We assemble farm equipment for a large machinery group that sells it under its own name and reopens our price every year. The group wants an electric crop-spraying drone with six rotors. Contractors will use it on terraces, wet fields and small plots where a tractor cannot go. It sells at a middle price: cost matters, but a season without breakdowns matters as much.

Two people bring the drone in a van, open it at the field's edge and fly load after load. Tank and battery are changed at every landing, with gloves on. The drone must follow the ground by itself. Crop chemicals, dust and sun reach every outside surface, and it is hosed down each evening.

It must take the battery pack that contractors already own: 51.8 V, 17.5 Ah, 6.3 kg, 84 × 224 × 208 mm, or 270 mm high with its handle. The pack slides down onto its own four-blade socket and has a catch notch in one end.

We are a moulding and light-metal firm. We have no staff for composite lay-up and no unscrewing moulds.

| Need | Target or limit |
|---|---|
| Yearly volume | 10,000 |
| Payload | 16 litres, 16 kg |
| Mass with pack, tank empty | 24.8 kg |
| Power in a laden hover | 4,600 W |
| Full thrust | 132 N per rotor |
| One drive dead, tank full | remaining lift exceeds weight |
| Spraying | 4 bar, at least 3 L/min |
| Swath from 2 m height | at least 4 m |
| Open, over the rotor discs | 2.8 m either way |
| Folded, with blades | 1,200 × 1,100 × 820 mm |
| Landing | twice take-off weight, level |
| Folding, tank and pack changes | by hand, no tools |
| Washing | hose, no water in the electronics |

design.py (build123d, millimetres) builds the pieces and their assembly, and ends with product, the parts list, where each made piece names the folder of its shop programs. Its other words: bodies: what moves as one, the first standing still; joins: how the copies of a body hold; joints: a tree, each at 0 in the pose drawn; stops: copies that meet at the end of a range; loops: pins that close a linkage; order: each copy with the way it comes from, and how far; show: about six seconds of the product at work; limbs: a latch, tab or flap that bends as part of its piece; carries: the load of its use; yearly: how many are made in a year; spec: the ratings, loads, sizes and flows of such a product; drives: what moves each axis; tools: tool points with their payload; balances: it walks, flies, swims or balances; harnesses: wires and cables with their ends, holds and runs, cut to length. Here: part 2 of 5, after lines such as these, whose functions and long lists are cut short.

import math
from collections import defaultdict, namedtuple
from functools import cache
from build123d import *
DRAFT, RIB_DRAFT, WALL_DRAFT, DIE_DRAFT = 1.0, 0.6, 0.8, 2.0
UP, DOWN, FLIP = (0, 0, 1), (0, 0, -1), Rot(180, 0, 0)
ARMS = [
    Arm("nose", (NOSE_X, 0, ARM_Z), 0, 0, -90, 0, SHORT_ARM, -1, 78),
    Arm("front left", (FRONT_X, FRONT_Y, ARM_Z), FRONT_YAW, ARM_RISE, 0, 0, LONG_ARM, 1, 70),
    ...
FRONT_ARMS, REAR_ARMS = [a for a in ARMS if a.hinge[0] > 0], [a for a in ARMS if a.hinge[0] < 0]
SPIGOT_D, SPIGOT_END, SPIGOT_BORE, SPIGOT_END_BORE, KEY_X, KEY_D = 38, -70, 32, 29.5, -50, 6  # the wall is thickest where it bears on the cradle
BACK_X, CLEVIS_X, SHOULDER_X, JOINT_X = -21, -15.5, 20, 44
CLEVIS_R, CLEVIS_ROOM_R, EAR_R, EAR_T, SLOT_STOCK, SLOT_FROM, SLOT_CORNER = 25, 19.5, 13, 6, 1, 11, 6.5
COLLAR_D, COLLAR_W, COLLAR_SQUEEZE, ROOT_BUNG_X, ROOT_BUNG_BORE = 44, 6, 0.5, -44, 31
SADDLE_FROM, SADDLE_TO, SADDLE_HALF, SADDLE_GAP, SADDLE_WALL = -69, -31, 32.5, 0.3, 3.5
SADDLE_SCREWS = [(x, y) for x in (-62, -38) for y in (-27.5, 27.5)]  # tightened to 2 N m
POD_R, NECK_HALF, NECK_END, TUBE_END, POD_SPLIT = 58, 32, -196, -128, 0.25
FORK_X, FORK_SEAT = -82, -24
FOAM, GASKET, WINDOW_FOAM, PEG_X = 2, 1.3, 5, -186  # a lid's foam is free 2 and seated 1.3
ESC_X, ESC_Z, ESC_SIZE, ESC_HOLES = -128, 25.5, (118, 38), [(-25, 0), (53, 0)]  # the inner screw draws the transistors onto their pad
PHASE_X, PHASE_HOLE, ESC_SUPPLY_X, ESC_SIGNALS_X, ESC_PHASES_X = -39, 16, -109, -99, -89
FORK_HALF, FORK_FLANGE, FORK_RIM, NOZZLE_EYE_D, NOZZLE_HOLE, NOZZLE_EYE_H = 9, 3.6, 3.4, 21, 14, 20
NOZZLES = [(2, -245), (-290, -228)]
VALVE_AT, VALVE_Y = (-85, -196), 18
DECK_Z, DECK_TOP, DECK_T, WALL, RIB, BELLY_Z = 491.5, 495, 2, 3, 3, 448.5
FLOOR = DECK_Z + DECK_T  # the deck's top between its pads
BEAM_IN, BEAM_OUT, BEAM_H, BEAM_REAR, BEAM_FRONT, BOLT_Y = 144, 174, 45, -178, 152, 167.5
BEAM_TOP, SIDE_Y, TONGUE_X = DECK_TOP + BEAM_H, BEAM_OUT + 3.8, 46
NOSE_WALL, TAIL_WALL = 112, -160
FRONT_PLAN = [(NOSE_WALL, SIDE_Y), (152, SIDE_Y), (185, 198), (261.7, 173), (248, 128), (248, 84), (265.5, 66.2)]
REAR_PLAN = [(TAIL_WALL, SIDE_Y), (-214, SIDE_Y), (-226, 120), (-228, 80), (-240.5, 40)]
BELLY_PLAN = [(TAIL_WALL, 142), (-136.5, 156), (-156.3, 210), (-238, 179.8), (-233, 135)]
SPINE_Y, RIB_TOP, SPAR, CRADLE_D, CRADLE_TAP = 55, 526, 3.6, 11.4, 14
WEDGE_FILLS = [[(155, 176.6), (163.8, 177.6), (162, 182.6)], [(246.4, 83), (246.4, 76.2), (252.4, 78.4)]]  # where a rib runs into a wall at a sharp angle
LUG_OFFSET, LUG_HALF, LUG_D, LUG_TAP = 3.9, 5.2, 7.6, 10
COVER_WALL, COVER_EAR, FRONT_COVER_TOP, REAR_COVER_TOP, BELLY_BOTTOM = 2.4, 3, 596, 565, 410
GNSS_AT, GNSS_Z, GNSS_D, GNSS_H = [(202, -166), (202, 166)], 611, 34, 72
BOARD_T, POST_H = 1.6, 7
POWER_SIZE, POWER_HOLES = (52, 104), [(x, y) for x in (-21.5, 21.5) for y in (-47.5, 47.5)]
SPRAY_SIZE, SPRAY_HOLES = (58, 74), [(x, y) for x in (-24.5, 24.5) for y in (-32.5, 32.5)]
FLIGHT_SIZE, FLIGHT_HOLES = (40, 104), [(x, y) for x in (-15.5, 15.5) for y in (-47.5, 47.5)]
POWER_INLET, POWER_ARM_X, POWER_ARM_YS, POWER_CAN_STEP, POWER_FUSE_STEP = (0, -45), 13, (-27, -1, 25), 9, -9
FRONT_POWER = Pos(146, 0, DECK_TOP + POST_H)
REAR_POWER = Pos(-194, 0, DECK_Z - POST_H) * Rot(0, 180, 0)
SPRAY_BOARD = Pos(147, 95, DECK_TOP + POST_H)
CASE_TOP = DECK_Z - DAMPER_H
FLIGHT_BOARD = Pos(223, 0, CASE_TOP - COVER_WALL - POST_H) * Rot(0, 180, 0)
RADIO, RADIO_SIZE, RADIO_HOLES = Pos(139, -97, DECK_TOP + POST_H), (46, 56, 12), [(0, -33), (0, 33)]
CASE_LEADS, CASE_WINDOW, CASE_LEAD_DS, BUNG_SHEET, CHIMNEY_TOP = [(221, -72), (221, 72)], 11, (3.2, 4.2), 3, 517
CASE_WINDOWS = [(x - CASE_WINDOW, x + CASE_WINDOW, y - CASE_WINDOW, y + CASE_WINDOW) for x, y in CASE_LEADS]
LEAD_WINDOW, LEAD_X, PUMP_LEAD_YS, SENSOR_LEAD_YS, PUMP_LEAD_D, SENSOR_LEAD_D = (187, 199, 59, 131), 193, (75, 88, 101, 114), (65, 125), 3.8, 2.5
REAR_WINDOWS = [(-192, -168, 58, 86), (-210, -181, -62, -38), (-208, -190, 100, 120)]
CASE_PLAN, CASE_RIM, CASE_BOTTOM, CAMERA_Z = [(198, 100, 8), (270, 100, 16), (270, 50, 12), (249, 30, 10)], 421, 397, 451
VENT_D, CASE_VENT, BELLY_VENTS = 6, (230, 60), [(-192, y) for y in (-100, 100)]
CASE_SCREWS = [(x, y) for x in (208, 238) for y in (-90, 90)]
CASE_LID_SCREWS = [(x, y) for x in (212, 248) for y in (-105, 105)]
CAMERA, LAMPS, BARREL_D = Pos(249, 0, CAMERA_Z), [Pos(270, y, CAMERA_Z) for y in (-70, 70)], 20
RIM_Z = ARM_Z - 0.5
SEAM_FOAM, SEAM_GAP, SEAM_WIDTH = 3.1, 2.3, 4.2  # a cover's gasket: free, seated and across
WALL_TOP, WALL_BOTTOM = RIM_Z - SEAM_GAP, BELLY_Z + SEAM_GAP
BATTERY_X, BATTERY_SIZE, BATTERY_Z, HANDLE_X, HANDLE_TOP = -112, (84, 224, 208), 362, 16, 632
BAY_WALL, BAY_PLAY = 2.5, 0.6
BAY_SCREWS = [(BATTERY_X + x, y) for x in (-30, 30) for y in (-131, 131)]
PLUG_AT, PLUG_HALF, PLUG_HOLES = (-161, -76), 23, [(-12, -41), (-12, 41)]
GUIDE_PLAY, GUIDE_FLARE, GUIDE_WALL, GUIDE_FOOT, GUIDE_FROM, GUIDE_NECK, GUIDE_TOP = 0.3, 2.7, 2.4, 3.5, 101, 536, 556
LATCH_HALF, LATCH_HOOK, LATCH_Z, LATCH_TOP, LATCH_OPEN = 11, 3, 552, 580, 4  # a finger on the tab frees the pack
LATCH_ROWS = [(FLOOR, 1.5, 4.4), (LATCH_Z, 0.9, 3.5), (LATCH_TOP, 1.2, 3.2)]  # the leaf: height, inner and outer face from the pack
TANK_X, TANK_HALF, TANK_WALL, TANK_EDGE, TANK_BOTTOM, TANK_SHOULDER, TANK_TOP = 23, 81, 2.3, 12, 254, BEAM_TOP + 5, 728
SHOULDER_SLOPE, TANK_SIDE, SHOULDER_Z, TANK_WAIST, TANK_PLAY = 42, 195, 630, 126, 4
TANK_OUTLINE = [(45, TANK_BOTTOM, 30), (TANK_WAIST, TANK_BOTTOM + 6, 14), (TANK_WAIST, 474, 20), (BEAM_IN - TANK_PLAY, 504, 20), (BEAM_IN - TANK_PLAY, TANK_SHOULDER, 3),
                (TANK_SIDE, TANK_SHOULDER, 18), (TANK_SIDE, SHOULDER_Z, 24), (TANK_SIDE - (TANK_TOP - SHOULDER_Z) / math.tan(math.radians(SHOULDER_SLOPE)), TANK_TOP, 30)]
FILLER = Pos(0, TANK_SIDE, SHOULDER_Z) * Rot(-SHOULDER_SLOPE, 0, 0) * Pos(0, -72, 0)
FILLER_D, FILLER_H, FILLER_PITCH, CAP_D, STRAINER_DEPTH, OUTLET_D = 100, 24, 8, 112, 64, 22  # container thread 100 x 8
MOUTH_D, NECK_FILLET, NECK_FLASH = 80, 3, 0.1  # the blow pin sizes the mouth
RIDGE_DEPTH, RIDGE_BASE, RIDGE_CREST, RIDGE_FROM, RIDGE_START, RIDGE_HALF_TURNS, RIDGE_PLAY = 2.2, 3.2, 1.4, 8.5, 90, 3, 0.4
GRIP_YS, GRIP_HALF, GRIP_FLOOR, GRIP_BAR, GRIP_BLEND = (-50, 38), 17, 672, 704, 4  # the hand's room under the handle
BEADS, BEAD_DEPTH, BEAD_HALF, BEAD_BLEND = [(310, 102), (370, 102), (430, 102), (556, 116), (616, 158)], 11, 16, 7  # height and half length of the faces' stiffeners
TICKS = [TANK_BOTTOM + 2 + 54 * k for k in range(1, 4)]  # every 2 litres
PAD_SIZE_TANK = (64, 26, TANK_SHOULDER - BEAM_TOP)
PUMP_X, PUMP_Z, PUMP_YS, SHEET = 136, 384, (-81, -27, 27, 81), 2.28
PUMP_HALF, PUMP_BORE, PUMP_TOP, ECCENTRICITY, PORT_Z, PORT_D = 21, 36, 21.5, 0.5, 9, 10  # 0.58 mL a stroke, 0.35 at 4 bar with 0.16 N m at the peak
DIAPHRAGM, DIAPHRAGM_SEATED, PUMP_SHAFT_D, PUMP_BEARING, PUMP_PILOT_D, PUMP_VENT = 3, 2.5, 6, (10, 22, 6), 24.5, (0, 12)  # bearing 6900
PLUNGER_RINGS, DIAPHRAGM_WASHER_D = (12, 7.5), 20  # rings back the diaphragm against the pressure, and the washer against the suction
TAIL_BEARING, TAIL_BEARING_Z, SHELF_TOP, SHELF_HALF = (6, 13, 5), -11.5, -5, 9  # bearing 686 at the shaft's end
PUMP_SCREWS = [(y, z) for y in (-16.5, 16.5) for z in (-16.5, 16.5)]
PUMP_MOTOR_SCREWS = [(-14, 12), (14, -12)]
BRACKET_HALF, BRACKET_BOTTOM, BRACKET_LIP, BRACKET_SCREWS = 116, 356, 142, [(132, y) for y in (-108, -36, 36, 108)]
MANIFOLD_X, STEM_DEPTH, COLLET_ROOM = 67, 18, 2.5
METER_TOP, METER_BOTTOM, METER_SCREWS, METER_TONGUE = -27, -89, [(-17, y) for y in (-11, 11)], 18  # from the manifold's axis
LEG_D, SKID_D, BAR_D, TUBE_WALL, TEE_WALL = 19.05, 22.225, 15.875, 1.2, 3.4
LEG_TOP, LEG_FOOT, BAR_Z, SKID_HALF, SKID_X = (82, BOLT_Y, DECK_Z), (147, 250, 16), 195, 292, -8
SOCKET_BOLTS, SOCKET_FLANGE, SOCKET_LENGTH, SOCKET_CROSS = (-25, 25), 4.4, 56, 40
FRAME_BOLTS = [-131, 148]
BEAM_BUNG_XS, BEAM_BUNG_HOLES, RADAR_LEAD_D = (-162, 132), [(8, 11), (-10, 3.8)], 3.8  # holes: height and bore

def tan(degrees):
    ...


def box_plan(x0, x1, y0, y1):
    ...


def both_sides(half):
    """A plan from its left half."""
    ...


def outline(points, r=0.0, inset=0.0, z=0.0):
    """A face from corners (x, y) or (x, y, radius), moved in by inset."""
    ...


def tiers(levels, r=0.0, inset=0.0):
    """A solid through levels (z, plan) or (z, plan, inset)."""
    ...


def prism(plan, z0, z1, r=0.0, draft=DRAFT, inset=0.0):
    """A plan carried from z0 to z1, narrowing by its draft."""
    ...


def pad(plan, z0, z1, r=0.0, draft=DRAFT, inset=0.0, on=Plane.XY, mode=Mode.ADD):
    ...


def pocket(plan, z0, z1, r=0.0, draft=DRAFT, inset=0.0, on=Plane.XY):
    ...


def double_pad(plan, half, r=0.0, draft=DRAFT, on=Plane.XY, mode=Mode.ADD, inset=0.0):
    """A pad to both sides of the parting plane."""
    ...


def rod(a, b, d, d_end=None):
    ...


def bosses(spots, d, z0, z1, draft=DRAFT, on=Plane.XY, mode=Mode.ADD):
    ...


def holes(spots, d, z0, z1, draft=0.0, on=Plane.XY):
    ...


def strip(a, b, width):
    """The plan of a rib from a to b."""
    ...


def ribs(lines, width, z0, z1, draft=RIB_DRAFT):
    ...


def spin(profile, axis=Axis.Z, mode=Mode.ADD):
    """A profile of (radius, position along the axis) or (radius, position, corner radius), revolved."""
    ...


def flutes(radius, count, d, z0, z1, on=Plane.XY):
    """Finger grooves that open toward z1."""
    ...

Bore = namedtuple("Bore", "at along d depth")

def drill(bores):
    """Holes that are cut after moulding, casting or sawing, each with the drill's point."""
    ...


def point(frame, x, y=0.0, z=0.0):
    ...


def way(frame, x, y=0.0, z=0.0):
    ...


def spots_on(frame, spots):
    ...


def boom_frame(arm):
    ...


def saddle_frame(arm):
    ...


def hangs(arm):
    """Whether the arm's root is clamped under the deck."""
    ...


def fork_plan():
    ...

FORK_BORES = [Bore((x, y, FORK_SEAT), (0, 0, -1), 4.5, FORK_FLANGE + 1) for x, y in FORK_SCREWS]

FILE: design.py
def fork_moulding():
    with BuildPart() as fork:
        double_pad(fork_plan(), FORK_HALF, on=Plane.XZ)
        for side in (-1, 1):
            pocket(fork_plan(), side * FORK_HALF, side * 1.5, inset=FORK_RIM, on=Plane.XZ)
        for z in (-60, -105, -150):
            double_pad(strip((FORK_X - 10, z), (FORK_X + 10, z - 12), 2.4), FORK_HALF - 1, on=Plane.XZ)
        for x in (-140, -185, -230):
            double_pad(strip((x, -208 + (x + 99) * 0.125), (x - 4, -226 + (x + 99) * 0.09), 2.4), FORK_HALF - 1, on=Plane.XZ)
        channel = [(13.2, 0.27), (13.2, -11), (10, -11), (10, -FORK_FLANGE - 0.27)]
        double_pad([(FORK_X + x, FORK_SEAT + z) for z, x in both_sides([(z, x) for x, z in channel])], NECK_HALF, draft=RIB_DRAFT, on=Plane.XZ)
        for side in (-1, 1):
            bosses([VALVE_AT], 13, 0, side * FORK_HALF, on=Plane.XZ)
        holes([VALVE_AT], 6.4, -FORK_HALF, FORK_HALF, on=Plane.XZ)
        for x, z in NOZZLES:
            bosses([(x, 0)], NOZZLE_EYE_D, z, z - NOZZLE_EYE_H, 0)
            holes([(x, 0)], NOZZLE_HOLE, z, z - NOZZLE_EYE_H, -RIB_DRAFT)
    return fork.part


@cache
def make_fork():
    with BuildPart() as fork:
        add(fork_moulding())
        drill(FORK_BORES)
    return fork.part


# Centre frame
def cradle_spots(arm):
    return [point(saddle_frame(arm), x, y, -CRADLE_TAP / 2)[:2] for x, y in SADDLE_SCREWS]


def cradle(arm):
    """Ribs and bosses that bed an arm's root; they rise from the deck, or hang from it."""
    seat, side = saddle_frame(arm), -1 if hangs(arm) else 1
    foot, top = DECK_Z + (side > 0), arm.hinge[2] + side * 4
    a, b, c, d = cradle_spots(arm)
    with BuildPart() as bed:
        bosses([a, b, c, d], CRADLE_D, foot, top, WALL_DRAFT)
        ribs([(a, b), (c, d)], 4, foot, top, WALL_DRAFT)
        ribs([spots_on(seat, [(SADDLE_SCREWS[0][0], y), (BACK_X - 3.3, y)]) for y in (SADDLE_SCREWS[0][1], SADDLE_SCREWS[1][1])], RIB, foot, arm.hinge[2] - side * 5, WALL_DRAFT)
        add(seat * prism(box_plan(-90, 0, -50, 50), -SADDLE_GAP, 30, draft=0), mode=Mode.SUBTRACT)
        add(seat * rod((-90, 0, 0), (0, 0, 0), SPIGOT_D), mode=Mode.SUBTRACT)
    return bed.part


def root_notch(arm, side, d, reach=(BACK_X - 9, BACK_X + 2)):
    """The way of an arm's root through a wall, open upward (side 1) or downward."""
    with BuildPart() as notch:
        add(rod((reach[0], 0, 0), (reach[1], 0, 0), d))
        pad(box_plan(reach[0] + 0.2, reach[1] - 0.2, -d / 2 - 0.1, d / 2 + 0.1), -side * 2, side * 8, draft=-DRAFT)
    return boom_frame(arm) * notch.part


def saddle_taps(arms):
    return [Bore(point(saddle_frame(arm), x, y, -SADDLE_GAP), way(saddle_frame(arm), 0, 0, -1), 5, CRADLE_TAP) for arm in arms for x, y in SADDLE_SCREWS]


def taps(spots, z, along, d, depth):
    return [Bore((x, y, z), along, d, depth) for x, y in spots]


def core_out_cradles(arms):
    """Each boss has a lead for the drill, and is hollow from the deck's other face, clear of the wall that stands there."""
    for arm in arms:
        face, side = (DECK_TOP, -1) if hangs(arm) else (DECK_Z, 1)
        for (x, y), bore in zip(cradle_spots(arm), saddle_taps([arm])):
            top = bore.at[2]
            holes([(x, y)], 3.4, top + side, top - side * (CRADLE_TAP - 1), 1.5)
            core = rod((x, y, face), (x, y, top - side * (CRADLE_TAP + 3)), CRADLE_D - 4.6, CRADLE_D - 5.8)
            add(core - wall_ring(REAR_PLAN, DECK_TOP + 1, BELLY_Z, WALL + 0.2, -WALL_DRAFT, -0.2) if hangs(arm) else core, mode=Mode.SUBTRACT)


def wall_ring(plan, z0, z1, wall=WALL, draft=WALL_DRAFT, inset=0.0):
    with BuildPart() as ring:
        pad(both_sides(plan), z0, z1, 6, draft, inset)
        pocket(both_sides(plan), z0, z1, 6, -draft, wall)
    return ring.part


def beam_seats(end, wall_x, last):
    """Pads and cheeks that locate the beams, and the beams' ways through the cross wall."""
    for side in (-1, 1):
        pad(box_plan(end, last, side * (BEAM_IN - 1), side * (SIDE_Y - 0.2)), DECK_Z + 1, DECK_TOP, 2)
        pad(box_plan(end, wall_x + math.copysign(8, end), side * (BEAM_OUT + 0.2), side * (BEAM_OUT + 0.2 + WALL)), DECK_Z + 1, WALL_TOP - 1, draft=WALL_DRAFT)
        pocket(box_plan(wall_x - 8, wall_x + 8, side * (BEAM_IN - 0.3), side * (BEAM_OUT + 0.15)), DECK_TOP, RIM_Z + 1, draft=-WALL_DRAFT)


def lug_frames(plan, sites):
    """Places of a cover's screws, each so far along a side of the plan; X looks outward."""
    frames = []
    for side, share in sites:
        a, b = Vector(plan[side]), Vector(plan[side + 1])
        outward = (b - a).normalized().cross(Vector(0, 0, -math.copysign(1, a.X)))
        at, angle = a + (b - a) * share + outward * LUG_OFFSET, math.degrees(math.atan2(outward.Y, outward.X))
        frames += [Pos(at.X, s * at.Y) * Rot(0, 0, s * angle) for s in (-1, 1)]
    return frames


def lugs(frames, top):
    """Bosses on a wall's outside. A cover's ears land on them, and so set its gasket's squeeze."""
    bosses(screw_spots(frames), LUG_D, DECK_Z, top, WALL_DRAFT)
    ribs([spots_on(frame, [(-LUG_OFFSET - 2, 0), (0, 0)]) for frame in frames], 5, DECK_Z, top + math.copysign(SEAM_GAP + 0.5, DECK_Z - top), WALL_DRAFT)


def screw_spots(frames):
    return [point(frame, 0)[:2] for frame in frames]


FRONT_LUGS, REAR_LUGS, BELLY_LUGS = lug_frames(FRONT_PLAN, [(0, 0.5), (4, 0.65)]), lug_frames(REAR_PLAN, [(1, 0.3), (3, 0.25)]), lug_frames(BELLY_PLAN, [(1, 0.68), (3, 0.95)])
FRONT_COVER_SCREWS, REAR_COVER_SCREWS, BELLY_SCREWS = map(screw_spots, (FRONT_LUGS, REAR_LUGS, BELLY_LUGS))
BEAM_BOLTS = sorted([s * LEG_TOP[0] + x for s in (-1, 1) for x in SOCKET_BOLTS] + FRAME_BOLTS)
FRONT_DECK = [(NOSE_WALL, 142), (TONGUE_X, 142), (TONGUE_X, SIDE_Y), *FRONT_PLAN[1:]]
REAR_DECK = [(TAIL_WALL, 119), (-72, 119), (-62, 142), (-TONGUE_X, 142), (-TONGUE_X, SIDE_Y), (-144.5, SIDE_Y), *BELLY_PLAN[2:], (BELLY_PLAN[-1][0], 64), REAR_PLAN[-1]]
PLUG = Pos(*PLUG_AT, DECK_TOP)
RADAR_NOTCH, NOTCH_PLAN = Plane.YZ.shift_origin((0, 129, WALL_BOTTOM)).offset(TAIL_WALL), [(-6.5, 0), (6.5, 0), (5.5, 11, 3), (-5.5, 11, 3)]
FRONT_POSTS = spots_on(FRONT_POWER, POWER_HOLES) + spots_on(SPRAY_BOARD, SPRAY_HOLES) + spots_on(RADIO, RADIO_HOLES)
NUT_BOSS = 7  # a tapped hole through the deck is this long; its screw's locking patch seals it
FRONT_TAPS = saddle_taps(FRONT_ARMS) + taps(FRONT_COVER_SCREWS, RIM_Z, DOWN, 3, LUG_TAP) + taps(FRONT_POSTS, DECK_TOP + POST_H, DOWN, 3, POST_H)
FRONT_THROUGH = taps(BRACKET_SCREWS, DECK_Z, UP, 4, NUT_BOSS + 3) + taps(CASE_SCREWS, DECK_Z, UP, 3, NUT_BOSS + 3)
REAR_TAPS = (saddle_taps(REAR_ARMS) + taps(REAR_COVER_SCREWS, RIM_Z, DOWN, 3, LUG_TAP) + taps(BELLY_SCREWS, BELLY_Z, UP, 3, LUG_TAP)
             + taps(spots_on(REAR_POWER, POWER_HOLES), DECK_Z - POST_H, UP, 3, POST_H))
REAR_THROUGH = taps(spots_on(PLUG, PLUG_HOLES), DECK_TOP, DOWN, 4, NUT_BOSS + 3)
CROSS_RIB_X = cradle_spots(ARMS[1])[1][0]


def front_frame_casting():
    """Two cross members run from cradle to cradle: a rib, and the nose wall with its ties."""
    (outer, inner, _, spar), (_, nose_inner, _, nose_outer) = cradle_spots(ARMS[1]), cradle_spots(ARMS[0])
    wall_x, corner = FRONT_PLAN[4][0] - WALL / 2, Vector(FRONT_PLAN[1])
    members = [(outer, (wall_x, FRONT_PLAN[4][1] - 1)), ((wall_x, FRONT_PLAN[5][1] + 3), nose_outer), ((NOSE_WALL + 1.5, SPINE_Y), (wall_x + 1.5, SPINE_Y)), ((CROSS_RIB_X, nose_inner[1]), nose_inner)]
    with BuildPart() as frame:
        pad(both_sides(FRONT_DECK), DECK_Z, FLOOR, 4, inset=-0.8)
        add(wall_ring(FRONT_PLAN, DECK_Z + 1, WALL_TOP))
        add([root_notch(arm, 1, COLLAR_D - 2 * COLLAR_SQUEEZE) for arm in FRONT_ARMS], mode=Mode.SUBTRACT)
        beam_seats(TONGUE_X, NOSE_WALL, FRAME_BOLTS[1] + 8)
        add([cradle(arm) for arm in FRONT_ARMS])
        ribs([(inner, (inner[0], -inner[1]))], RIB + 0.6, DECK_Z + 1, RIB_TOP, WALL_DRAFT)
        ribs([((a[0], s * a[1]), (b[0], s * b[1])) for a, b in members for s in (-1, 1)], RIB, DECK_Z + 1, RIB_TOP - 0.5, WALL_DRAFT)
        for s in (-1, 1):  # spars carry the beams' line on to the side cradles
            ribs([((NOSE_WALL + 8, s * (BEAM_OUT + SIDE_Y) / 2), (corner.X + 1, s * (BEAM_OUT + SIDE_Y) / 2))], SIDE_Y - BEAM_OUT - 0.4, DECK_Z + 1, RIB_TOP + 1, WALL_DRAFT)
            ribs([((corner.X, s * (BEAM_OUT + SIDE_Y) / 2), (spar[0], s * spar[1]))], SPAR, DECK_Z + 1, RIB_TOP + 2, WALL_DRAFT)
            for fill in WEDGE_FILLS:
                pad([(x, s * y) for x, y in fill], DECK_Z + 1, RIB_TOP - 1, draft=WALL_DRAFT)
        bosses(FRONT_POSTS, 6.6, DECK_Z + 1, DECK_TOP + POST_H, DIE_DRAFT)
        bosses(BRACKET_SCREWS + CASE_SCREWS, 8.6, DECK_Z + 1, DECK_Z + NUT_BOSS, DIE_DRAFT)
        lugs(FRONT_LUGS, RIM_Z)
        core_out_cradles(FRONT_ARMS)
        for window, top in [(window, CHIMNEY_TOP) for window in CASE_WINDOWS] + [(LEAD_WINDOW, DECK_TOP)]:
            pad(box_plan(*window), top, DECK_Z + 1, 4, -DRAFT, -1.6)
            pocket(box_plan(*window), top, DECK_Z, 4)
        holes([(x, y) for x in BEAM_BOLTS if x > 0 for y in (-BOLT_Y, BOLT_Y)], 5.5, DECK_Z, DECK_TOP, -DIE_DRAFT)
    return frame.part


@cache
def make_front_frame():
    with BuildPart() as frame:
        add(front_frame_casting())
        drill(FRONT_TAPS + FRONT_THROUGH)
    return frame.part


def rear_frame_casting():
    side_spots, tail_inner = cradle_spots(ARMS[2]), cradle_spots(ARMS[3])[0]
    near, far = sorted(side_spots[:2], reverse=True)
    ties = [(near, (TAIL_WALL - 1.5, BELLY_PLAN[0][1] - 1)), (far, (BELLY_PLAN[4][0] + 1.5, BELLY_PLAN[4][1] - 1))]
    with BuildPart() as frame:
        pad(both_sides(REAR_DECK), DECK_Z, FLOOR, 4, inset=-0.8)
        add([wall_ring(REAR_PLAN, DECK_Z + 1, WALL_TOP), wall_ring(BELLY_PLAN, DECK_Z, WALL_BOTTOM)])
        add([root_notch(arm, -1 if hangs(arm) else 1, COLLAR_D - 2 * COLLAR_SQUEEZE) for arm in REAR_ARMS], mode=Mode.SUBTRACT)
        beam_seats(-TONGUE_X, TAIL_WALL, TAIL_WALL - 6)
        pad(box_plan(-18, 0.5, -46, 46), -2, 0, 3, on=PLUG)
        pad(box_plan(REAR_PLAN[-1][0] - 0.8, REAR_PLAN[-1][0] + 2, -37, 37), DECK_Z, DECK_TOP)  # the gate's land
        pocket(box_plan(-6, 2, -PLUG_HALF - 0.2, PLUG_HALF + 0.2), 0, 40, draft=-WALL_DRAFT, on=PLUG)
        pocket(NOTCH_PLAN, -6, 2, draft=0, on=RADAR_NOTCH)
        add([cradle(arm) for arm in REAR_ARMS])
        ribs([((a[0], s * a[1]), (b[0], s * b[1])) for a, b in ties for s in (-1, 1)], RIB, DECK_Z, WALL_BOTTOM + 6, WALL_DRAFT)
        ribs([((TAIL_WALL - 1.5, s * tail_inner[1]), (tail_inner[0], s * tail_inner[1])) for s in (-1, 1)], RIB, DECK_Z + 1, RIB_TOP - 6, WALL_DRAFT)
        bosses(spots_on(REAR_POWER, POWER_HOLES), 6.6, DECK_Z, DECK_Z - POST_H, DIE_DRAFT)
        bosses(spots_on(PLUG, PLUG_HOLES), 8.6, DECK_Z, DECK_TOP - NUT_BOSS, DIE_DRAFT)
        lugs(REAR_LUGS, RIM_Z)
        lugs(BELLY_LUGS, BELLY_Z)
        core_out_cradles(REAR_ARMS)
        add([prism(box_plan(*window), DECK_Z, DECK_TOP, 4, -3) for window in REAR_WINDOWS], mode=Mode.SUBTRACT)
        holes(BAY_SCREWS, 4.5, DECK_Z, FLOOR, -DIE_DRAFT)
        holes([(x, y) for x in BEAM_BOLTS if x < 0 for y in (-BOLT_Y, BOLT_Y)], 5.5, DECK_Z, DECK_TOP, -DIE_DRAFT)
    return frame.part


@cache
def make_rear_frame():
    with BuildPart() as frame:
        add(rear_frame_casting())
        drill(REAR_TAPS + REAR_THROUGH)
    return frame.part


def make_bung(plan, r, lead_holes):
    """Rubber sheet, a little larger than its window; lead_holes: (x, y, bore)."""
    with BuildPart() as bung:
        pad(plan, 0, BUNG_SHEET, r, 0, inset=-0.4)
        for x, y, d in lead_holes:
            holes([(x, y)], d, 0, BUNG_SHEET)
    return bung.part


make_case_bung = cache(lambda d: make_bung(box_plan(-CASE_WINDOW, CASE_WINDOW, -CASE_WINDOW, CASE_WINDOW), 4, [(0, 0, d)]))
make_lead_bung = cache(lambda: make_bung(box_plan(*LEAD_WINDOW), 4, [(LEAD_X, y, PUMP_LEAD_D) for y in PUMP_LEAD_YS] + [(LEAD_X, y, SENSOR_LEAD_D) for y in SENSOR_LEAD_YS]))
make_notch_bung = cache(lambda: make_bung([(x, y or 0.4, *r) for x, y, *r in NOTCH_PLAN], 0, [(0, 5.5, RADAR_LEAD_D)]))


BEAM_Y, BEAM_MITRE = (BEAM_IN + BEAM_OUT) / 2, 40
BEAM_SECTION = box_plan(BEAM_IN - BEAM_Y, BEAM_OUT - BEAM_Y, -BEAM_H / 2, BEAM_H / 2)
BEAM_CHAMBERS = [box_plan(BEAM_IN - BEAM_Y + 1.6, BOLT_Y - BEAM_Y - 6, 2.4 - BEAM_H / 2, BEAM_H / 2 - 2.4), box_plan(BOLT_Y - BEAM_Y - 4.4, BEAM_OUT - BEAM_Y - 1.6, 2.4 - BEAM_H / 2, BEAM_H / 2 - 2.4)]
BEAM_BORES = [Bore((x, BOLT_Y - BEAM_Y, BEAM_H / 2), (0, 0, -1), 5.5, BEAM_H + 1) for x in BEAM_BOLTS]


@cache
def make_beam():
    """An extrusion with one chamber for cables and one for bolts; the mitres let the cables out inward."""
    lean = (BEAM_OUT - BEAM_Y + 1) * tan(BEAM_MITRE)
    with BuildPart() as beam:
        pad(BEAM_SECTION, BEAM_REAR - 20, BEAM_FRONT + 20, 1.5, 0, on=Plane.YZ)
        for chamber in BEAM_CHAMBERS:
            pocket(chamber, BEAM_REAR - 20, BEAM_FRONT + 20, 1, 0, on=Plane.YZ)
        edge = BEAM_OUT - BEAM_Y + 1
        pad([(BEAM_REAR + lean, -edge), (BEAM_FRONT - lean, -edge), (BEAM_FRONT + lean, edge), (BEAM_REAR - lean, edge)], -BEAM_H, BEAM_H, draft=0, mode=Mode.INTERSECT)
        drill(BEAM_BORES)
    return beam.part


CHAMBER_Y, CHAMBER_HALF = BEAM_Y + (BEAM_CHAMBERS[0][0][0] + BEAM_CHAMBERS[0][1][0]) / 2, (BEAM_CHAMBERS[0][1][0] - BEAM_CHAMBERS[0][0][0]) / 2


@cache
def make_beam_bung():
    """Holds the cables off the beam's sawn edges."""
    return make_bung(box_plan(-CHAMBER_HALF, CHAMBER_HALF, BEAM_CHAMBERS[0][0][1], BEAM_CHAMBERS[0][2][1]), 1, [(0, z, d) for z, d in BEAM_BUNG_HOLES])


# Covers: levels of (z, left half of the plan), and how far the inside lies (below, within) each level
Cover = namedtuple("Cover", "levels inside")
FRONT_RIM = [*FRONT_PLAN[:-1], (304, 27)]
FRONT_COVER = Cover([(RIM_Z, FRONT_RIM),
                     (560, [(112.6, 177.2), (152, 177.2), (185, 197.2), (260.7, 172.5), (247.2, 128), (247.2, 83.5), (302, 22)]),
                     (585, [(114, 160), (150, 164), (186, 182), (242, 164.5), (234, 124), (235, 76), (262, 18)]),
                     (FRONT_COVER_TOP, [(118, 128), (150, 132), (182, 138), (217, 130), (217, 108), (220, 66), (236, 14)])], [(0, 1), (0.4, 1), (0.8, 0.7), (1, 0.3)])
REAR_RIM = [*REAR_PLAN, (-279, 27)]
REAR_COVER = Cover([(RIM_Z, REAR_RIM),
                    (548, [(-160.4, 177.4), (-213.7, 177.4), (-225.6, 120), (-227.6, 80), (-240.1, 39.6), (-278.5, 25)]),
                    (561, [(-161.5, 152), (-205, 152), (-218, 112), (-222, 72), (-236, 32), (-276, 15)]),
                    (REAR_COVER_TOP, [(-165, 120), (-200, 120), (-210, 100), (-213, 62), (-228, 24), (-262, 9)])], [(0, 1), (0.5, 1), (0.9, 0.6), (1, 0.3)])
BELLY_COVER = Cover([(BELLY_Z, BELLY_PLAN),
                     (424, [(-160.6, 142.3), (-137.3, 156.2), (-156.7, 209.2), (-237.3, 179.5), (-232.4, 135)]),
                     (BELLY_BOTTOM, [(-164, 143), (-150, 159), (-164, 199), (-225, 176.5), (-222, 135)])], [(0, 1), (0.4, 1), (1, 0.5)])
HATCH = [(124, 62), (186, 62), (212, 36)]


def cover_body(cover, wall=0.0):
    """The cover's outer body, or the room inside it."""
    down = math.copysign(1, cover.levels[0][0] - cover.levels[1][0])
    levels = [(z + down * wall * below, both_sides(plan), wall * within) for (z, plan), (below, within) in zip(cover.levels, cover.inside)]
    return tiers(levels, 6)


def cover_ears(frames, rim, side):
    ear = [(-LUG_OFFSET - 1.1, -LUG_HALF, 0), (4.4, -LUG_HALF, 3), (4.4, LUG_HALF, 3), (-LUG_OFFSET - 1.1, LUG_HALF, 0)]
    add([frame * prism(ear, rim, rim + side * COVER_EAR) for frame in frames])
    holes(screw_spots(frames), 3.4, rim, rim + side * COVER_EAR)


def bulkhead(room, x):
    """Shuts the bay off from the hood over the nose or tail root."""
    return room & prism(box_plan(x, x - math.copysign(COVER_WALL - 0.4, x), -90, 90), RIM_Z, FRONT_COVER_TOP, draft=-RIB_DRAFT)


def front_cover_room(wall):
    with BuildPart() as room:
        add(cover_body(FRONT_COVER, wall))
        bosses(GNSS_AT, GNSS_D + 11 - 2 * wall, 562, GNSS_Z - wall, 3)
        pad(both_sides(HATCH), FRONT_COVER_TOP - 4, FRONT_COVER_TOP + 4 - wall, 12, 30, wall * 0.6 - 2)
    return room.part


def beam_ways(wall_x, room):
    half = SEAM_WIDTH - 0.3 if room else 6
    return [prism(box_plan(wall_x - half, wall_x + half, s * (BEAM_IN - room), s * (BEAM_OUT + room)), BEAM_TOP + room, WALL_TOP - 1, draft=-RIB_DRAFT * bool(room)) for s in (-1, 1)]


def cover_notches(arms, wall_x):
    """Ways for the arm roots and the beams, with the gasket over them."""
    cuts = [root_notch(arm, -1, COLLAR_D + 2 * SEAM_GAP) for arm in arms if not hangs(arm)] + [root_notch(arm, -1, 2 * CLEVIS_R + 1, (4, SHOULDER_X)) for arm in arms if not arm.hinge[1]]
    return cuts + beam_ways(wall_x, SEAM_GAP)


@cache
def make_front_cover():
    with BuildPart() as cover:
        add(front_cover_room(0))
        cover_ears(FRONT_LUGS, RIM_Z, 1)
        ribs([((132, y), (188, y)) for y in (-36, -18, 0, 18, 36)], 4, FRONT_COVER_TOP + 3.5, FRONT_COVER_TOP + 5.2, 20)
        add(front_cover_room(COVER_WALL), mode=Mode.SUBTRACT)
        add(bulkhead(cover_body(FRONT_COVER, COVER_WALL / 2), FRONT_PLAN[-1][0]))
        add(cover_notches(FRONT_ARMS, NOSE_WALL), mode=Mode.SUBTRACT)
        holes(GNSS_AT, 12.3, GNSS_Z - 3, GNSS_Z)
    return cover.part


@cache
def make_rear_cover():
    with BuildPart() as cover:
        add(cover_body(REAR_COVER))
        cover_ears(REAR_LUGS, RIM_Z, 1)
        ribs([((-172, y), (-202, y)) for y in (-72, -54, -36, 36, 54, 72)], 4, REAR_COVER_TOP - 0.5, REAR_COVER_TOP + 1.2, 20)
        add(cover_body(REAR_COVER, COVER_WALL), mode=Mode.SUBTRACT)
        add(bulkhead(cover_body(REAR_COVER, COVER_WALL / 2), REAR_PLAN[-1][0]))
        add(cover_notches(REAR_ARMS, TAIL_WALL), mode=Mode.SUBTRACT)
    return cover.part


def belly_notches():
    return [root_notch(arm, 1, COLLAR_D + 2 * SEAM_GAP) for arm in REAR_ARMS if hangs(arm)]


@cache
def make_belly_cover():
    with BuildPart() as cover:
        add(cover_body(BELLY_COVER))
        cover_ears(BELLY_LUGS, BELLY_Z, -1)
        add([cover_body(BELLY_COVER, COVER_WALL), *belly_notches()], mode=Mode.SUBTRACT)
        holes(BELLY_VENTS, VENT_D, BELLY_BOTTOM, BELLY_BOTTOM + 3)
    return cover.part


# A cover's gasket: the wall's plan, its rim, which way the cover lies, the roots and the wall with the beams that it arches over
Seam = namedtuple("Seam", "plan rim side arms wall_x")
SEAMS = {"front": Seam(FRONT_PLAN, WALL_TOP, 1, FRONT_ARMS, NOSE_WALL), "rear": Seam(REAR_PLAN, WALL_TOP, 1, [a for a in REAR_ARMS if not hangs(a)], TAIL_WALL),
         "belly": Seam(BELLY_PLAN, WALL_BOTTOM, -1, [a for a in REAR_ARMS if hangs(a)], None)}


def arches(seam, room):
    over_roots = [boom_frame(arm) * rod((BACK_X - 9, 0, 0), (BACK_X + 2, 0, 0), COLLAR_D + 2 * room) for arm in seam.arms]
    return over_roots + (beam_ways(seam.wall_x, room) if seam.wall_x else [])


@cache
def make_cover_gasket(name):
    seam = SEAMS[name]
    with BuildPart() as band:
        add(wall_ring(seam.plan, seam.rim, seam.rim + seam.side * 32, SEAM_WIDTH - 0.3, 0, -0.3))
        for s in (-1, 1) if seam.wall_x else ():  # square corners beside the beams
            inward = math.copysign(1, seam.wall_x)
            pad(box_plan(seam.wall_x - 0.3 * inward, seam.wall_x + (SEAM_WIDTH - 0.3) * inward, s * BEAM_IN, s * (SIDE_Y + 0.3)), seam.rim, seam.rim + 32, draft=0)
    with BuildPart() as gasket:
        pad(box_plan(-300, 300, -300, 300), seam.rim, seam.rim + seam.side * SEAM_FOAM, draft=0)
        add(arches(seam, SEAM_FOAM))
        add(arches(seam, 0), mode=Mode.SUBTRACT)
        add(band.part, mode=Mode.INTERSECT)
    return gasket.part


# Avionics module
CASE_DRAFT = 1.5
BARRELS = [spot * Pos(-(CAMERA_Z - CASE_RIM) * tan(CASE_DRAFT), 0, 0) * Rot(0, 90 - CASE_DRAFT, 0) for spot in (CAMERA, *LAMPS)]
BARREL_BORES = [Bore(point(spot, 0), way(spot, 0, 0, -1), BARREL_D + 0.5, 4) for spot in BARRELS]


def case_body(wall=0.0):
    plan, edge = both_sides(CASE_PLAN), CASE_TOP - 4
    lean = (edge - CASE_RIM) * tan(CASE_DRAFT)
    return tiers([(CASE_RIM, plan), (edge - wall * 0.4, plan, lean), (CASE_TOP - wall, plan, lean + 3 - wall * 0.5)], inset=wall)


def case_moulding():
    with BuildPart() as case:
        add(case_body())
        bosses(CASE_LID_SCREWS, 9, CASE_RIM, CASE_RIM + 9)
        ribs([((x, y), (x, y * 0.93)) for x, y in CASE_LID_SCREWS], 4, CASE_RIM, CASE_RIM + 8)
        add(case_body(COVER_WALL), mode=Mode.SUBTRACT)
        bosses(spots_on(FLIGHT_BOARD, FLIGHT_HOLES), 7, CASE_TOP - 1, FLIGHT_BOARD.position.Z)
        holes(spots_on(FLIGHT_BOARD, FLIGHT_HOLES), 2.4, FLIGHT_BOARD.position.Z, FLIGHT_BOARD.position.Z + POST_H + 1.5)
        holes(CASE_LID_SCREWS, 2.9, CASE_RIM, CASE_RIM + 9)
        holes(CASE_SCREWS, 3.4, CASE_TOP - 3, CASE_TOP)
        for window in CASE_WINDOWS:
            pocket(box_plan(*window), CASE_TOP - 3, CASE_TOP, 4, 0)
    return case.part


@cache
def make_avionics_case():
    with BuildPart() as case:
        add(case_moulding())
        drill(BARREL_BORES)
    return case.part


def case_lid_body(wall=0.0):
    plan = both_sides(CASE_PLAN)
    return tiers([(CASE_RIM - GASKET, plan), (CASE_BOTTOM + 8 + wall * 0.3, plan, 1), (CASE_BOTTOM + wall, plan, 5 - wall * 0.5)], inset=wall)


@cache
def make_avionics_lid():
    rim = CASE_RIM - GASKET
    with BuildPart() as lid:
        add(case_lid_body())
        ribs([((x, y), (x, y * 0.93)) for x, y in CASE_LID_SCREWS], 6, rim, rim - COVER_EAR + 0.3)
        bosses(CASE_LID_SCREWS, 9.4, rim, rim - COVER_EAR)
        bosses(CASE_LID_SCREWS, 7.6, rim, CASE_RIM)
        holes(CASE_LID_SCREWS, 3.9, CASE_RIM, rim - COVER_EAR)
        add(case_lid_body(COVER_WALL), mode=Mode.SUBTRACT)
        holes([CASE_VENT], VENT_D, CASE_BOTTOM, CASE_BOTTOM + 3)
    return lid.part


@cache
def make_avionics_gasket():
    with BuildPart() as gasket:
        pad(both_sides(CASE_PLAN), 0, FOAM, draft=0, inset=-0.3)
        pocket(both_sides(CASE_PLAN), 0, FOAM, draft=0, inset=3)
    return gasket.part


def make_board(size, screw_holes, wire_holes=(), wire_d=0):
    with BuildPart() as board:
        with BuildSketch():
            RectangleRounded(*size, 3)
        extrude(amount=BOARD_T)
        holes(screw_holes, 3.2, 0, BOARD_T)
        if wire_holes:
            holes(wire_holes, wire_d, 0, BOARD_T)
    return board.part


make_esc_board = cache(lambda: make_board(ESC_SIZE, ESC_HOLES, [(ESC_SUPPLY_X - ESC_X, y) for y in (-6, 6)] + [(ESC_PHASES_X - ESC_X, y) for y in (-12, 0, 12)], 3.75))
make_power_board = cache(lambda: make_board(POWER_SIZE, POWER_HOLES, [(x, POWER_INLET[1]) for x in (-7, 7)], 4.4))
make_spray_board = cache(lambda: make_board(SPRAY_SIZE, SPRAY_HOLES))
make_flight_board = cache(lambda: make_board(FLIGHT_SIZE, FLIGHT_HOLES))


# Battery bay
def battery_plan():
    return box_plan(BATTERY_X - BATTERY_SIZE[0] / 2, BATTERY_X + BATTERY_SIZE[0] / 2, -BATTERY_SIZE[1] / 2, BATTERY_SIZE[1] / 2)

def bay_body(wall):
    return prism(battery_plan(), BATTERY_Z - wall, DECK_Z, 8, -RIB_DRAFT, -BAY_PLAY - wall)


@cache
def make_battery_bay():
    side = BATTERY_SIZE[1] / 2
    with BuildPart() as bay:
        add(bay_body(BAY_WALL))
        pad(box_plan(BATTERY_X - 37, BATTERY_X + 37, -side - 26, side + 26), DECK_Z, DECK_Z - 3.5, 5)
        for x in (-20, 0, 20):
            for s in (-1, 1):
                add(tiers([(DECK_Z - 1, box_plan(BATTERY_X + x - 1.6, BATTERY_X + x + 1.6, s * side, s * (side + 16))), (BATTERY_Z + 4, box_plan(BATTERY_X + x - 0.45, BATTERY_X + x + 0.45, s * side, s * (side + 4.5)))]))
        add(bay_body(0), mode=Mode.SUBTRACT)
        for y in (-66, 0, 66):
            pocket(box_plan(BATTERY_X - 24, BATTERY_X + 24, y - 24, y + 24), BATTERY_Z - 3, BATTERY_Z + 1, 8, 0)
        holes(BAY_SCREWS, 4.5, DECK_Z - 4, DECK_Z)
    return bay.part


def pack_end(side, x0, x1, y0, y1):
    """A plan at one end of the pack: x from its middle, y outward from its end face."""
    return box_plan(BATTERY_X + x0, BATTERY_X + x1, side * (BATTERY_SIZE[1] / 2 + y0), side * (BATTERY_SIZE[1] / 2 + y1))


def guide_room():
    """The pack's way through the guides: widest at the top, narrowest just above the socket's blades."""
    return tiers([(FLOOR, battery_plan(), -GUIDE_PLAY - 0.4), (GUIDE_NECK, battery_plan(), -GUIDE_PLAY), (GUIDE_TOP, battery_plan(), -GUIDE_PLAY - GUIDE_FLARE)], 8)


def leaf_half(z):
    return LATCH_HALF - (z - FLOOR) * tan(RIB_DRAFT)


@cache
def make_battery_guide(side):
    """A channel round one end of the pack, with lead-in ribs. The one beside the socket has the latch."""
    half, stand_off, start, foot = BATTERY_SIZE[0] / 2, GUIDE_PLAY + GUIDE_FLARE, GUIDE_FROM - BATTERY_SIZE[1] / 2, FLOOR + GUIDE_FOOT
    with BuildPart() as guide:
        pad(battery_plan(), FLOOR, GUIDE_TOP, 8, RIB_DRAFT, -stand_off - GUIDE_WALL - 0.2)
        pad(pack_end(side, -60, 60, start, 30), FLOOR, GUIDE_TOP, draft=RIB_DRAFT, mode=Mode.INTERSECT)
        pocket(battery_plan(), FLOOR, GUIDE_TOP, 8, -RIB_DRAFT, 0.6 - stand_off)
        pad(pack_end(side, -38, 38, 0, 27), FLOOR, foot, 4)
        for s in (-1, 1):
            pad(pack_end(side, s * 17 - 1.5, s * 17 + 1.5, 0, stand_off + 1), FLOOR, GUIDE_TOP - 1, draft=RIB_DRAFT)
            pad(pack_end(side, s * half, s * (half + stand_off + 1), start + 0.3, start + 3.3), FLOOR, GUIDE_TOP - 1, draft=RIB_DRAFT)
            add(tiers([(foot - 1, pack_end(side, s * 20 - 1.4, s * 20 + 1.4, stand_off + 1, 24)), (GUIDE_NECK, pack_end(side, s * 20 - 0.9, s * 20 + 0.9, stand_off + 1.4, stand_off + 3))]))
        add(guide_room(), mode=Mode.SUBTRACT)
        if side < 0:
            for z, reach in ((FLOOR, 1.5), (foot, 10)):
                pocket(pack_end(side, -LATCH_HALF - 2, LATCH_HALF + 2, -1, reach), z, GUIDE_TOP + 1, draft=-RIB_DRAFT)
            add(tiers([(z, pack_end(side, -leaf_half(z), leaf_half(z), inner, outer)) for z, inner, outer in LATCH_ROWS]))
            add(tiers([(z, pack_end(side, -LATCH_HALF + 1.5, LATCH_HALF - 1.5, reach, 2), (z - LATCH_Z) * tan(RIB_DRAFT)) for z, reach in ((LATCH_Z, -LATCH_HOOK), (LATCH_Z + 1.5, -LATCH_HOOK), (LATCH_Z + 10, 1.5))]))
        holes([spot for spot in BAY_SCREWS if spot[1] * side > 0], 4.5, FLOOR, foot)
    return guide.part


# Tank: origin under its middle
def bead(length, wall):
    """The room of a stiffener along Y, in a face that looks toward +X."""
    wave = outline([(0, -BEAD_DEPTH, 0), (BEAD_HALF - 7, -BEAD_DEPTH, BEAD_BLEND), (BEAD_HALF, -0.9, BEAD_BLEND), (BEAD_HALF + 10, 0.9, 0), (BEAD_HALF + 10, 4, 0), (0, 4, 0)], inset=-wall)
    wave, run = Plane((0, 0, 0), UP, (0, 1, 0)) * (wave & outline(box_plan(0, 50, -50, 50))), length - BEAD_HALF
    with BuildPart() as room:
        for turn in (Location(), FLIP):
            add(turn * Pos(0, -run, 0) * Solid.extrude(wave, (0, 2 * run, 0)))
            add(turn * Pos(0, -run, 0) * Solid.revolve(wave, 180, Axis.X))
    return room.part


def crowned(plan, half, wall):
    """An outline (y, z) carried along X, crowned by its draft and rounded toward both flat ends."""
    half, edge = half - wall, TANK_EDGE - wall
    lean, run = half * tan(DRAFT), edge * tan(45 - DRAFT / 2)
    ends, faces = [outline(plan, inset=wall + lean + run, z=z) for z in (-half, half)], []
    for line in outline(plan, inset=wall).outer_wire().order_edges():
        across = Plane(line @ 0, Vector(0, 0, 1).cross(line % 0), -(line % 0))
        for side in (-1, 1):
            slope = Vector(lean, side * half).normalized()
            knee = Vector(lean, side * half) - slope * run
            for flank in (across * Edge.make_line((0, 0), knee), across * Edge.make_tangent_arc(knee, slope, (lean + run, side * half))):
                faces.append(Face.extrude(flank, line @ 1 - line @ 0) if line.geom_type == GeomType.LINE else
                             Face.revolve(flank, math.degrees(line.length / line.radius), Axis(line.arc_center, (line @ 0 - line.arc_center).cross(line % 0))))
    return Plane.YZ * Solid(Shell(faces + ends))


def thread_ridge(r, outward, z, start, sweep):
    """A length of the filler's thread on a wall of radius r; it begins at height z and at the angle start."""
    section = [(r + outward * rise, z + side * width / 2) for side in (-1, 1) for rise, width in [(-0.6, RIDGE_BASE), (0, RIDGE_BASE), (RIDGE_DEPTH, RIDGE_CREST)][::-side]]
    path = Edge.make_helix(FILLER_PITCH, FILLER_PITCH * sweep / 360, r, (0, 0, z))
    return Rot(0, 0, start) * Solid.sweep(Plane.XZ * outline(section), Wire([path]), is_frenet=True)


def tank_body(wall=0.0):
    """The spine runs up the right shoulder, and on over a trough as the handle."""
    y0, y1 = GRIP_YS
    trough = [(y1 + 11, TANK_TOP, 14.5), (y1, GRIP_FLOOR, 16), (y0, GRIP_FLOOR, 16), (y0 - 11, TANK_TOP, 14.5)]
    spine = [(22 - TANK_SIDE, SHOULDER_Z - 20, 14), (-125, SHOULDER_Z - 20, 14), (y0 - 36, GRIP_BAR, 6), (y1 + 40, GRIP_BAR, 13), (y1 + 40, TANK_TOP + 4, 14), (-88, TANK_TOP + 4, 30), (22 - TANK_SIDE, SHOULDER_Z + 25.5, 16)]
    with BuildPart() as tank:
        add(crowned([*TANK_OUTLINE, *trough, *((-y, z, r) for y, z, r in reversed(TANK_OUTLINE))], TANK_HALF, wall))
        add(crowned(spine, GRIP_HALF, wall))
        fillet(tank.edges(Select.NEW), GRIP_BLEND + wall)
        r, lip, top = FILLER_D / 2 - RIDGE_DEPTH - wall, MOUTH_D / 2, FILLER_H - wall
        mouth = [(0, top + 2 * wall), (lip, top + 2 * wall), (lip, top, 1.45 * wall)] if wall else [(0, top)]
        add(FILLER * Solid.revolve(Plane.XZ * outline([*mouth, (r, top, 1), (r, -wall, NECK_FILLET + wall), (FILLER_D / 2 + 6, -wall), (FILLER_D / 2 + 16, -wall - 2.4), (FILLER_D / 2 + 16, -12), (0, -12)]), 360, Axis.Z))
        if not wall:
            for k in range(RIDGE_HALF_TURNS):
                add(FILLER * thread_ridge(r, 1, RIDGE_FROM + k * FILLER_PITCH / 2, RIDGE_START + 180 * k, 180))
        add([Pos(0, 0, z) * Rot(0, 0, turn) * Pos(TANK_HALF, 0, 0) * bead(length, wall) for z, length in BEADS for turn in (0, 180)], mode=Mode.SUBTRACT)
        face = lambda x: x * tan(DRAFT) - TANK_WAIST
        for z in () if wall else TICKS:
            pocket([(30, face(30) - 1), (TANK_HALF, face(TANK_HALF) - 1), (TANK_HALF, face(TANK_HALF) + 0.3), (30, face(30) + 0.3)], z - 0.6, z + 0.6, draft=0)
    return tank.part


OUTLET_BORE = [Bore((0, 0, TANK_BOTTOM), (0, 0, 1), OUTLET_D, 4)]


@cache
def make_tank():
    with BuildPart() as tank:
        add(tank_body())
        add(tank_body(TANK_WALL), mode=Mode.SUBTRACT)
        drill(OUTLET_BORE)
    return tank.part


STRAINER_FLANGE, SEAL_BORE, SEAL_D, SEAL_T, SEAL_SEATED, BREATHER_D = 1.4, 85, 94, 2, 1.7, 6
CAP_RIM, CAP_FLOOR, STRAINER_TOP, BREATHER_AT = 4, FILLER_H + SEAL_SEATED, FILLER_H + STRAINER_FLANGE, (0, 14)


def cap_body(wall=0.0):
    with BuildPart() as cap:
        spin([(0, CAP_RIM), (CAP_D / 2 - 1.6 - wall, CAP_RIM), (CAP_D / 2 - 2 - wall, CAP_FLOOR + 2.6 - wall, 3), (0, CAP_FLOOR + 2.6 - wall)])
    return cap.part


CAP_BORE_R, CAP_LUG_SWEEP, CAP_LUG_UNDER = FILLER_D / 2 + RIDGE_PLAY, 24, 2.35
CAP_LUGS = [(RIDGE_START + angle, RIDGE_FROM - CAP_LUG_UNDER + FILLER_PITCH * angle / 360) for angle in range(168, 528, 90)]


def lug_windows():
    """The mould reaches each lug of the cap's thread through a slot outside the seal"""
    crest, top, rise = CAP_BORE_R - RIDGE_DEPTH - 0.05, CAP_FLOOR + 3, FILLER_PITCH * CAP_LUG_SWEEP / 720
    section = lambda z: Plane.XZ * outline([(crest, z), (CAP_BORE_R + 0.2, z), (CAP_BORE_R + 0.45, top), (crest - 0.2, top)])
    return [Rot(0, 0, start - 0.5) * Solid.revolve(section(z + rise), CAP_LUG_SWEEP + 1, Axis.Z) for start, z in CAP_LUGS]


@cache
def make_filler_cap():
    with BuildPart() as cap:
        add(cap_body())
        flutes(CAP_D / 2 + 1.8, 24, 8, 9, CAP_FLOOR + 4)
        pad(box_plan(-36, 36, -1.8, 1.8), CAP_FLOOR + 2, CAP_FLOOR + 8, draft=3)
        holes([(0, 0)], 2 * CAP_BORE_R, CAP_FLOOR, CAP_RIM, -0.55)
        spin([(SEAL_D / 2 - 0.25, CAP_FLOOR), (SEAL_D / 2 - 0.15, CAP_FLOOR - 1.3), (SEAL_D / 2 + 0.7, CAP_FLOOR - 1.3), (SEAL_D / 2 + 0.85, CAP_FLOOR)])
        add(lug_windows(), mode=Mode.SUBTRACT)
        add([thread_ridge(CAP_BORE_R, -1, z, start, CAP_LUG_SWEEP) for start, z in CAP_LUGS])
        holes([BREATHER_AT], BREATHER_D, CAP_FLOOR, CAP_FLOOR + 3)
    return cap.part


@cache
def make_cap_seal():
    with BuildPart() as seal:
        spin(box_plan(SEAL_BORE / 2, SEAL_D / 2, 0, SEAL_T))
    return seal.part


def basket(wall=0.0):
    r, top = MOUTH_D / 2 - 0.8, STRAINER_TOP
    with BuildPart() as cone:
        spin([(0, top), (r - wall, top), (r - 0.3 - wall, top - 10), (r - 10 - wall, top - STRAINER_DEPTH + wall), (0, top - STRAINER_DEPTH + wall)])
    return cone.part


@cache
def make_strainer():
    floor = STRAINER_TOP - STRAINER_DEPTH
    with BuildPart() as strainer:
        add(basket())
        bosses([(0, 0)], SEAL_BORE - 0.6, STRAINER_TOP, FILLER_H)
        add(basket(1.8), mode=Mode.SUBTRACT)
        reach = lambda y: math.sqrt(25 ** 2 - y ** 2)
        add([prism(box_plan(s * 1.2, s * reach(y), y - 0.7, y + 0.7), floor - 1, floor + 2, draft=0) for y in range(-24, 25, 4) for s in (-1, 1)], mode=Mode.SUBTRACT)
    return strainer.part


@cache
def make_tank_pad():
    length, width, height = PAD_SIZE_TANK
    with BuildPart() as cushion:
        pad(box_plan(-length / 2, length / 2, -width / 2, width / 2), 0, height, 4, 0)
    return cushion.part


# Diaphragm pump
PUMP_FACE = box_plan(-23.5, 23.5, -23.5, 23.5)
HEAD_X, PISTON_X = PUMP_HALF + DIAPHRAGM_SEATED, (PUMP_BEARING[1] / 2 + 0.1, PUMP_BEARING[1] / 2 + 2.9)
PORT_END = HEAD_X + 16
TAIL_R = TAIL_BEARING[1] / 2 - 0.02
TAIL_SEAT = [(0, -PUMP_HALF - 2), (TAIL_R + 0.5, -PUMP_HALF - 2), (TAIL_R, TAIL_BEARING_Z), (TAIL_R, TAIL_BEARING_Z + TAIL_BEARING[2]), (TAIL_R - 0.8, TAIL_BEARING_Z + TAIL_BEARING[2]), (TAIL_R - 0.8, SHELF_TOP), (0, SHELF_TOP)]


@cache
def make_pump_case():
    with BuildPart() as case:
        bosses([(0, 0)], PUMP_BORE + 7.4, PUMP_HALF, -PUMP_HALF, RIB_DRAFT, Plane.YZ)
        bosses(PUMP_SCREWS, 8.6, PUMP_HALF, -PUMP_HALF, RIB_DRAFT, Plane.YZ)
        pad(box_plan(-16.5, 16.5, PUMP_TOP - 7, PUMP_TOP + 2), PUMP_HALF, -PUMP_HALF, draft=RIB_DRAFT, on=Plane.YZ)
        pocket(box_plan(-30, 30, -30, 30), PUMP_TOP, 30, draft=0)
        holes([(0, 0)], PUMP_BORE + 0.1, PUMP_HALF, 3.2 - PUMP_HALF, 0.5, Plane.YZ)
        pad(box_plan(-SHELF_HALF - 0.3, SHELF_HALF + 0.3, -PUMP_BORE / 2 - 1, SHELF_TOP), 2 - PUMP_HALF, SHELF_HALF, draft=RIB_DRAFT, on=Plane.YZ)
        pocket(box_plan(2.6 - SHELF_HALF, SHELF_HALF - 2.6, 0.6 - PUMP_BORE / 2, SHELF_TOP - 2.6), -PUMP_HALF, -SHELF_HALF, 1.5, on=Plane.YZ)
        spin(TAIL_SEAT, mode=Mode.SUBTRACT)
        for end in (-PUMP_HALF, PUMP_HALF):
            holes(PUMP_SCREWS, 3, end, 0, RIB_DRAFT, Plane.YZ)
        for s in (-1, 1):
            pocket(box_plan(10 * s, 18.6 * s, 10.8 * s, 13.8 * s), PUMP_TOP, PUMP_TOP - 4, 1)
        holes([(0, 0)], PUMP_PILOT_D - 0.2, 10, PUMP_TOP, -RIB_DRAFT)
        holes([PUMP_VENT], 3, -PUMP_HALF, 0, on=Plane.YZ)
        holes(PUMP_MOTOR_SCREWS, 2.4, 10, PUMP_TOP)
    return case.part


@cache
def make_plunger():
    """A yoke round the eccentric's bearing, a guide disc, and a boss and rings for the diaphragm."""
    (back, front), slot = PISTON_X, PUMP_BEARING[1] / 2 + ECCENTRICITY + 0.5
    rings = [corner for r in PLUNGER_RINGS for corner in ((r + 1.2, front), (r + 1, PUMP_HALF), (r - 1, PUMP_HALF), (r - 1.2, front))]
    with BuildPart() as plunger:
        spin([(0, back - 1), (PUMP_BORE / 2 - 0.3, back - 1), (PUMP_BORE / 2 - 0.3, front), *rings, (3.5, front), (3.3, PUMP_HALF), (0, PUMP_HALF)], Axis.X)
        double_pad(box_plan(-back, back, -20, 20), 20, draft=-RIB_DRAFT, mode=Mode.SUBTRACT)
        double_pad(box_plan(-front, back + 1, -slot - 2.8, slot + 2.8), 3.2, draft=DRAFT)
        double_pad(box_plan(-back, back, -slot, slot), 3.2, draft=-RIB_DRAFT, mode=Mode.SUBTRACT)
        holes([(0, 0)], 2.4, PUMP_HALF, front, on=Plane.YZ)
    return plunger.part


@cache
def make_diaphragm():
    with BuildPart() as diaphragm:
        pad(PUMP_FACE, 0, DIAPHRAGM, 7, 0)
        holes(PUMP_SCREWS, 6.8, 0, DIAPHRAGM)
        holes([(0, 0)], 3, 0, DIAPHRAGM)
    return diaphragm.part


def pump_chamber(wall=0.0):
    return rod((HEAD_X, 0, 0), (HEAD_X + 6 + wall, 0, 0), PUMP_BORE + 2 * wall - 1, PUMP_BORE + 2 * wall - 4)


PORTS = [(0, -PORT_Z), (0, PORT_Z)]


def head_body(port_d, port_draft):
    """Four feet land on the case, and so set the diaphragm's squeeze."""
    with BuildPart() as head:
        pad(PUMP_FACE, HEAD_X, HEAD_X + 4, 7, on=Plane.YZ)
        bosses(PUMP_SCREWS, 6.7, HEAD_X, PUMP_HALF, on=Plane.YZ)
        add(pump_chamber(2.4))
        bosses(PORTS, PORT_D + 6.6, HEAD_X + 7, PORT_END, on=Plane.YZ)
        add(pump_chamber(), mode=Mode.SUBTRACT)
        holes(PORTS, port_d, PORT_END, HEAD_X + 5, port_draft, Plane.YZ)
        holes(PUMP_SCREWS, 3.9, PUMP_HALF, HEAD_X + 7, on=Plane.YZ)
    return head.part


@cache
def make_pump_head():
    return head_body(PORT_D, 0)


ECCENTRIC_R, ECCENTRIC_BORE = PUMP_BEARING[0] / 2 - 0.015, PUMP_SHAFT_D - 0.03
ECCENTRIC_PROFILE = [(0, -4), (ECCENTRIC_R - 0.4, -4), (ECCENTRIC_R, -3.6), (ECCENTRIC_R, PUMP_BEARING[2] / 2), (6.2, PUMP_BEARING[2] / 2), (6.2, 8), (0, 8)]


@cache
def make_eccentric():
    with BuildPart() as eccentric:
        spin(ECCENTRIC_PROFILE)
        holes([(0, -ECCENTRICITY)], ECCENTRIC_BORE, -5, 9)
    return eccentric.part


BRACKET_X, BEND_R = PUMP_X - PUMP_HALF, 2.5
MANIFOLD = Pos(PUMP_X + MANIFOLD_X, 0, PUMP_Z - PORT_Z)
TONGUE_END, _, TONGUE_Z = point(MANIFOLD, -10, 0, METER_TOP - 4)
BRACKET_HOLES = [(y + u, PUMP_Z + v) for y in PUMP_YS for u, v in (PUMP_SCREWS[0], PUMP_SCREWS[3])]
BRACKET_WINDOWS, BRACKET_VENTS = [(y, 446) for y in PUMP_YS], [(y + PUMP_VENT[0], PUMP_Z + PUMP_VENT[1]) for y in PUMP_YS]


@cache
def make_pump_bracket():
    back = BRACKET_X - SHEET
    with BuildPart() as bracket:
        pad([(back, BRACKET_BOTTOM), (BRACKET_X, BRACKET_BOTTOM), (BRACKET_X, DECK_Z - SHEET, BEND_R), (BRACKET_LIP, DECK_Z - SHEET), (BRACKET_LIP, DECK_Z), (back, DECK_Z, BEND_R + SHEET)], -BRACKET_HALF, BRACKET_HALF, draft=0, on=Plane.XZ)
        pad([(back, BRACKET_BOTTOM), (back, TONGUE_Z, BEND_R + SHEET), (TONGUE_END, TONGUE_Z), (TONGUE_END, TONGUE_Z + SHEET), (BRACKET_X, TONGUE_Z + SHEET, BEND_R), (BRACKET_X, BRACKET_BOTTOM)],
            -METER_TONGUE, METER_TONGUE, draft=0, on=Plane.XZ)
        holes(spots_on(MANIFOLD, METER_SCREWS), 4.5, TONGUE_Z, TONGUE_Z + SHEET)
        holes(BRACKET_HOLES, 3.9, back, BRACKET_X, on=Plane.YZ)
        holes(BRACKET_WINDOWS, 38, back, BRACKET_X, on=Plane.YZ)
        holes(BRACKET_VENTS, 5, back, BRACKET_X, on=Plane.YZ)
        holes(BRACKET_SCREWS, 4.5, DECK_Z - SHEET, DECK_Z)
    return bracket.part


# Landing gear. A leg's frame: origin under the deck, Z up along the leg
def leg_frame(sx, sy):
    top, foot = (Vector(sx * p[0], sy * p[1], p[2]) for p in (LEG_TOP, LEG_FOOT))
    up = (top - foot).normalized()
    return Location(Plane(top, Vector(1, 0, 0) - up * up.X, up))


def tee_frame(origin, run, branch):
    return Location(Plane(origin, run, Vector(run).cross(Vector(branch))))


LEG_LENGTH, LEG_UP = math.dist(LEG_TOP, LEG_FOOT), way(leg_frame(1, 1), 0, 0, 1)
BAR_DOWN = (DECK_Z - BAR_Z) / LEG_UP[2]
BAR_X, BAR_HALF, _ = point(leg_frame(1, 1), 0, 0, -BAR_DOWN)
SKID_TEE = (SKID_D, LEG_D, math.degrees(math.acos(-LEG_UP[0])))
BAR_TEE = (LEG_D, BAR_D, math.degrees(math.acos(-LEG_UP[1])))
TUBE_SHORT, SOCKET_SEAT = 13, LEG_D / 2 + TEE_WALL + 0.65 - (SOCKET_CROSS + 4) * tan(RIB_DRAFT) + 0.05
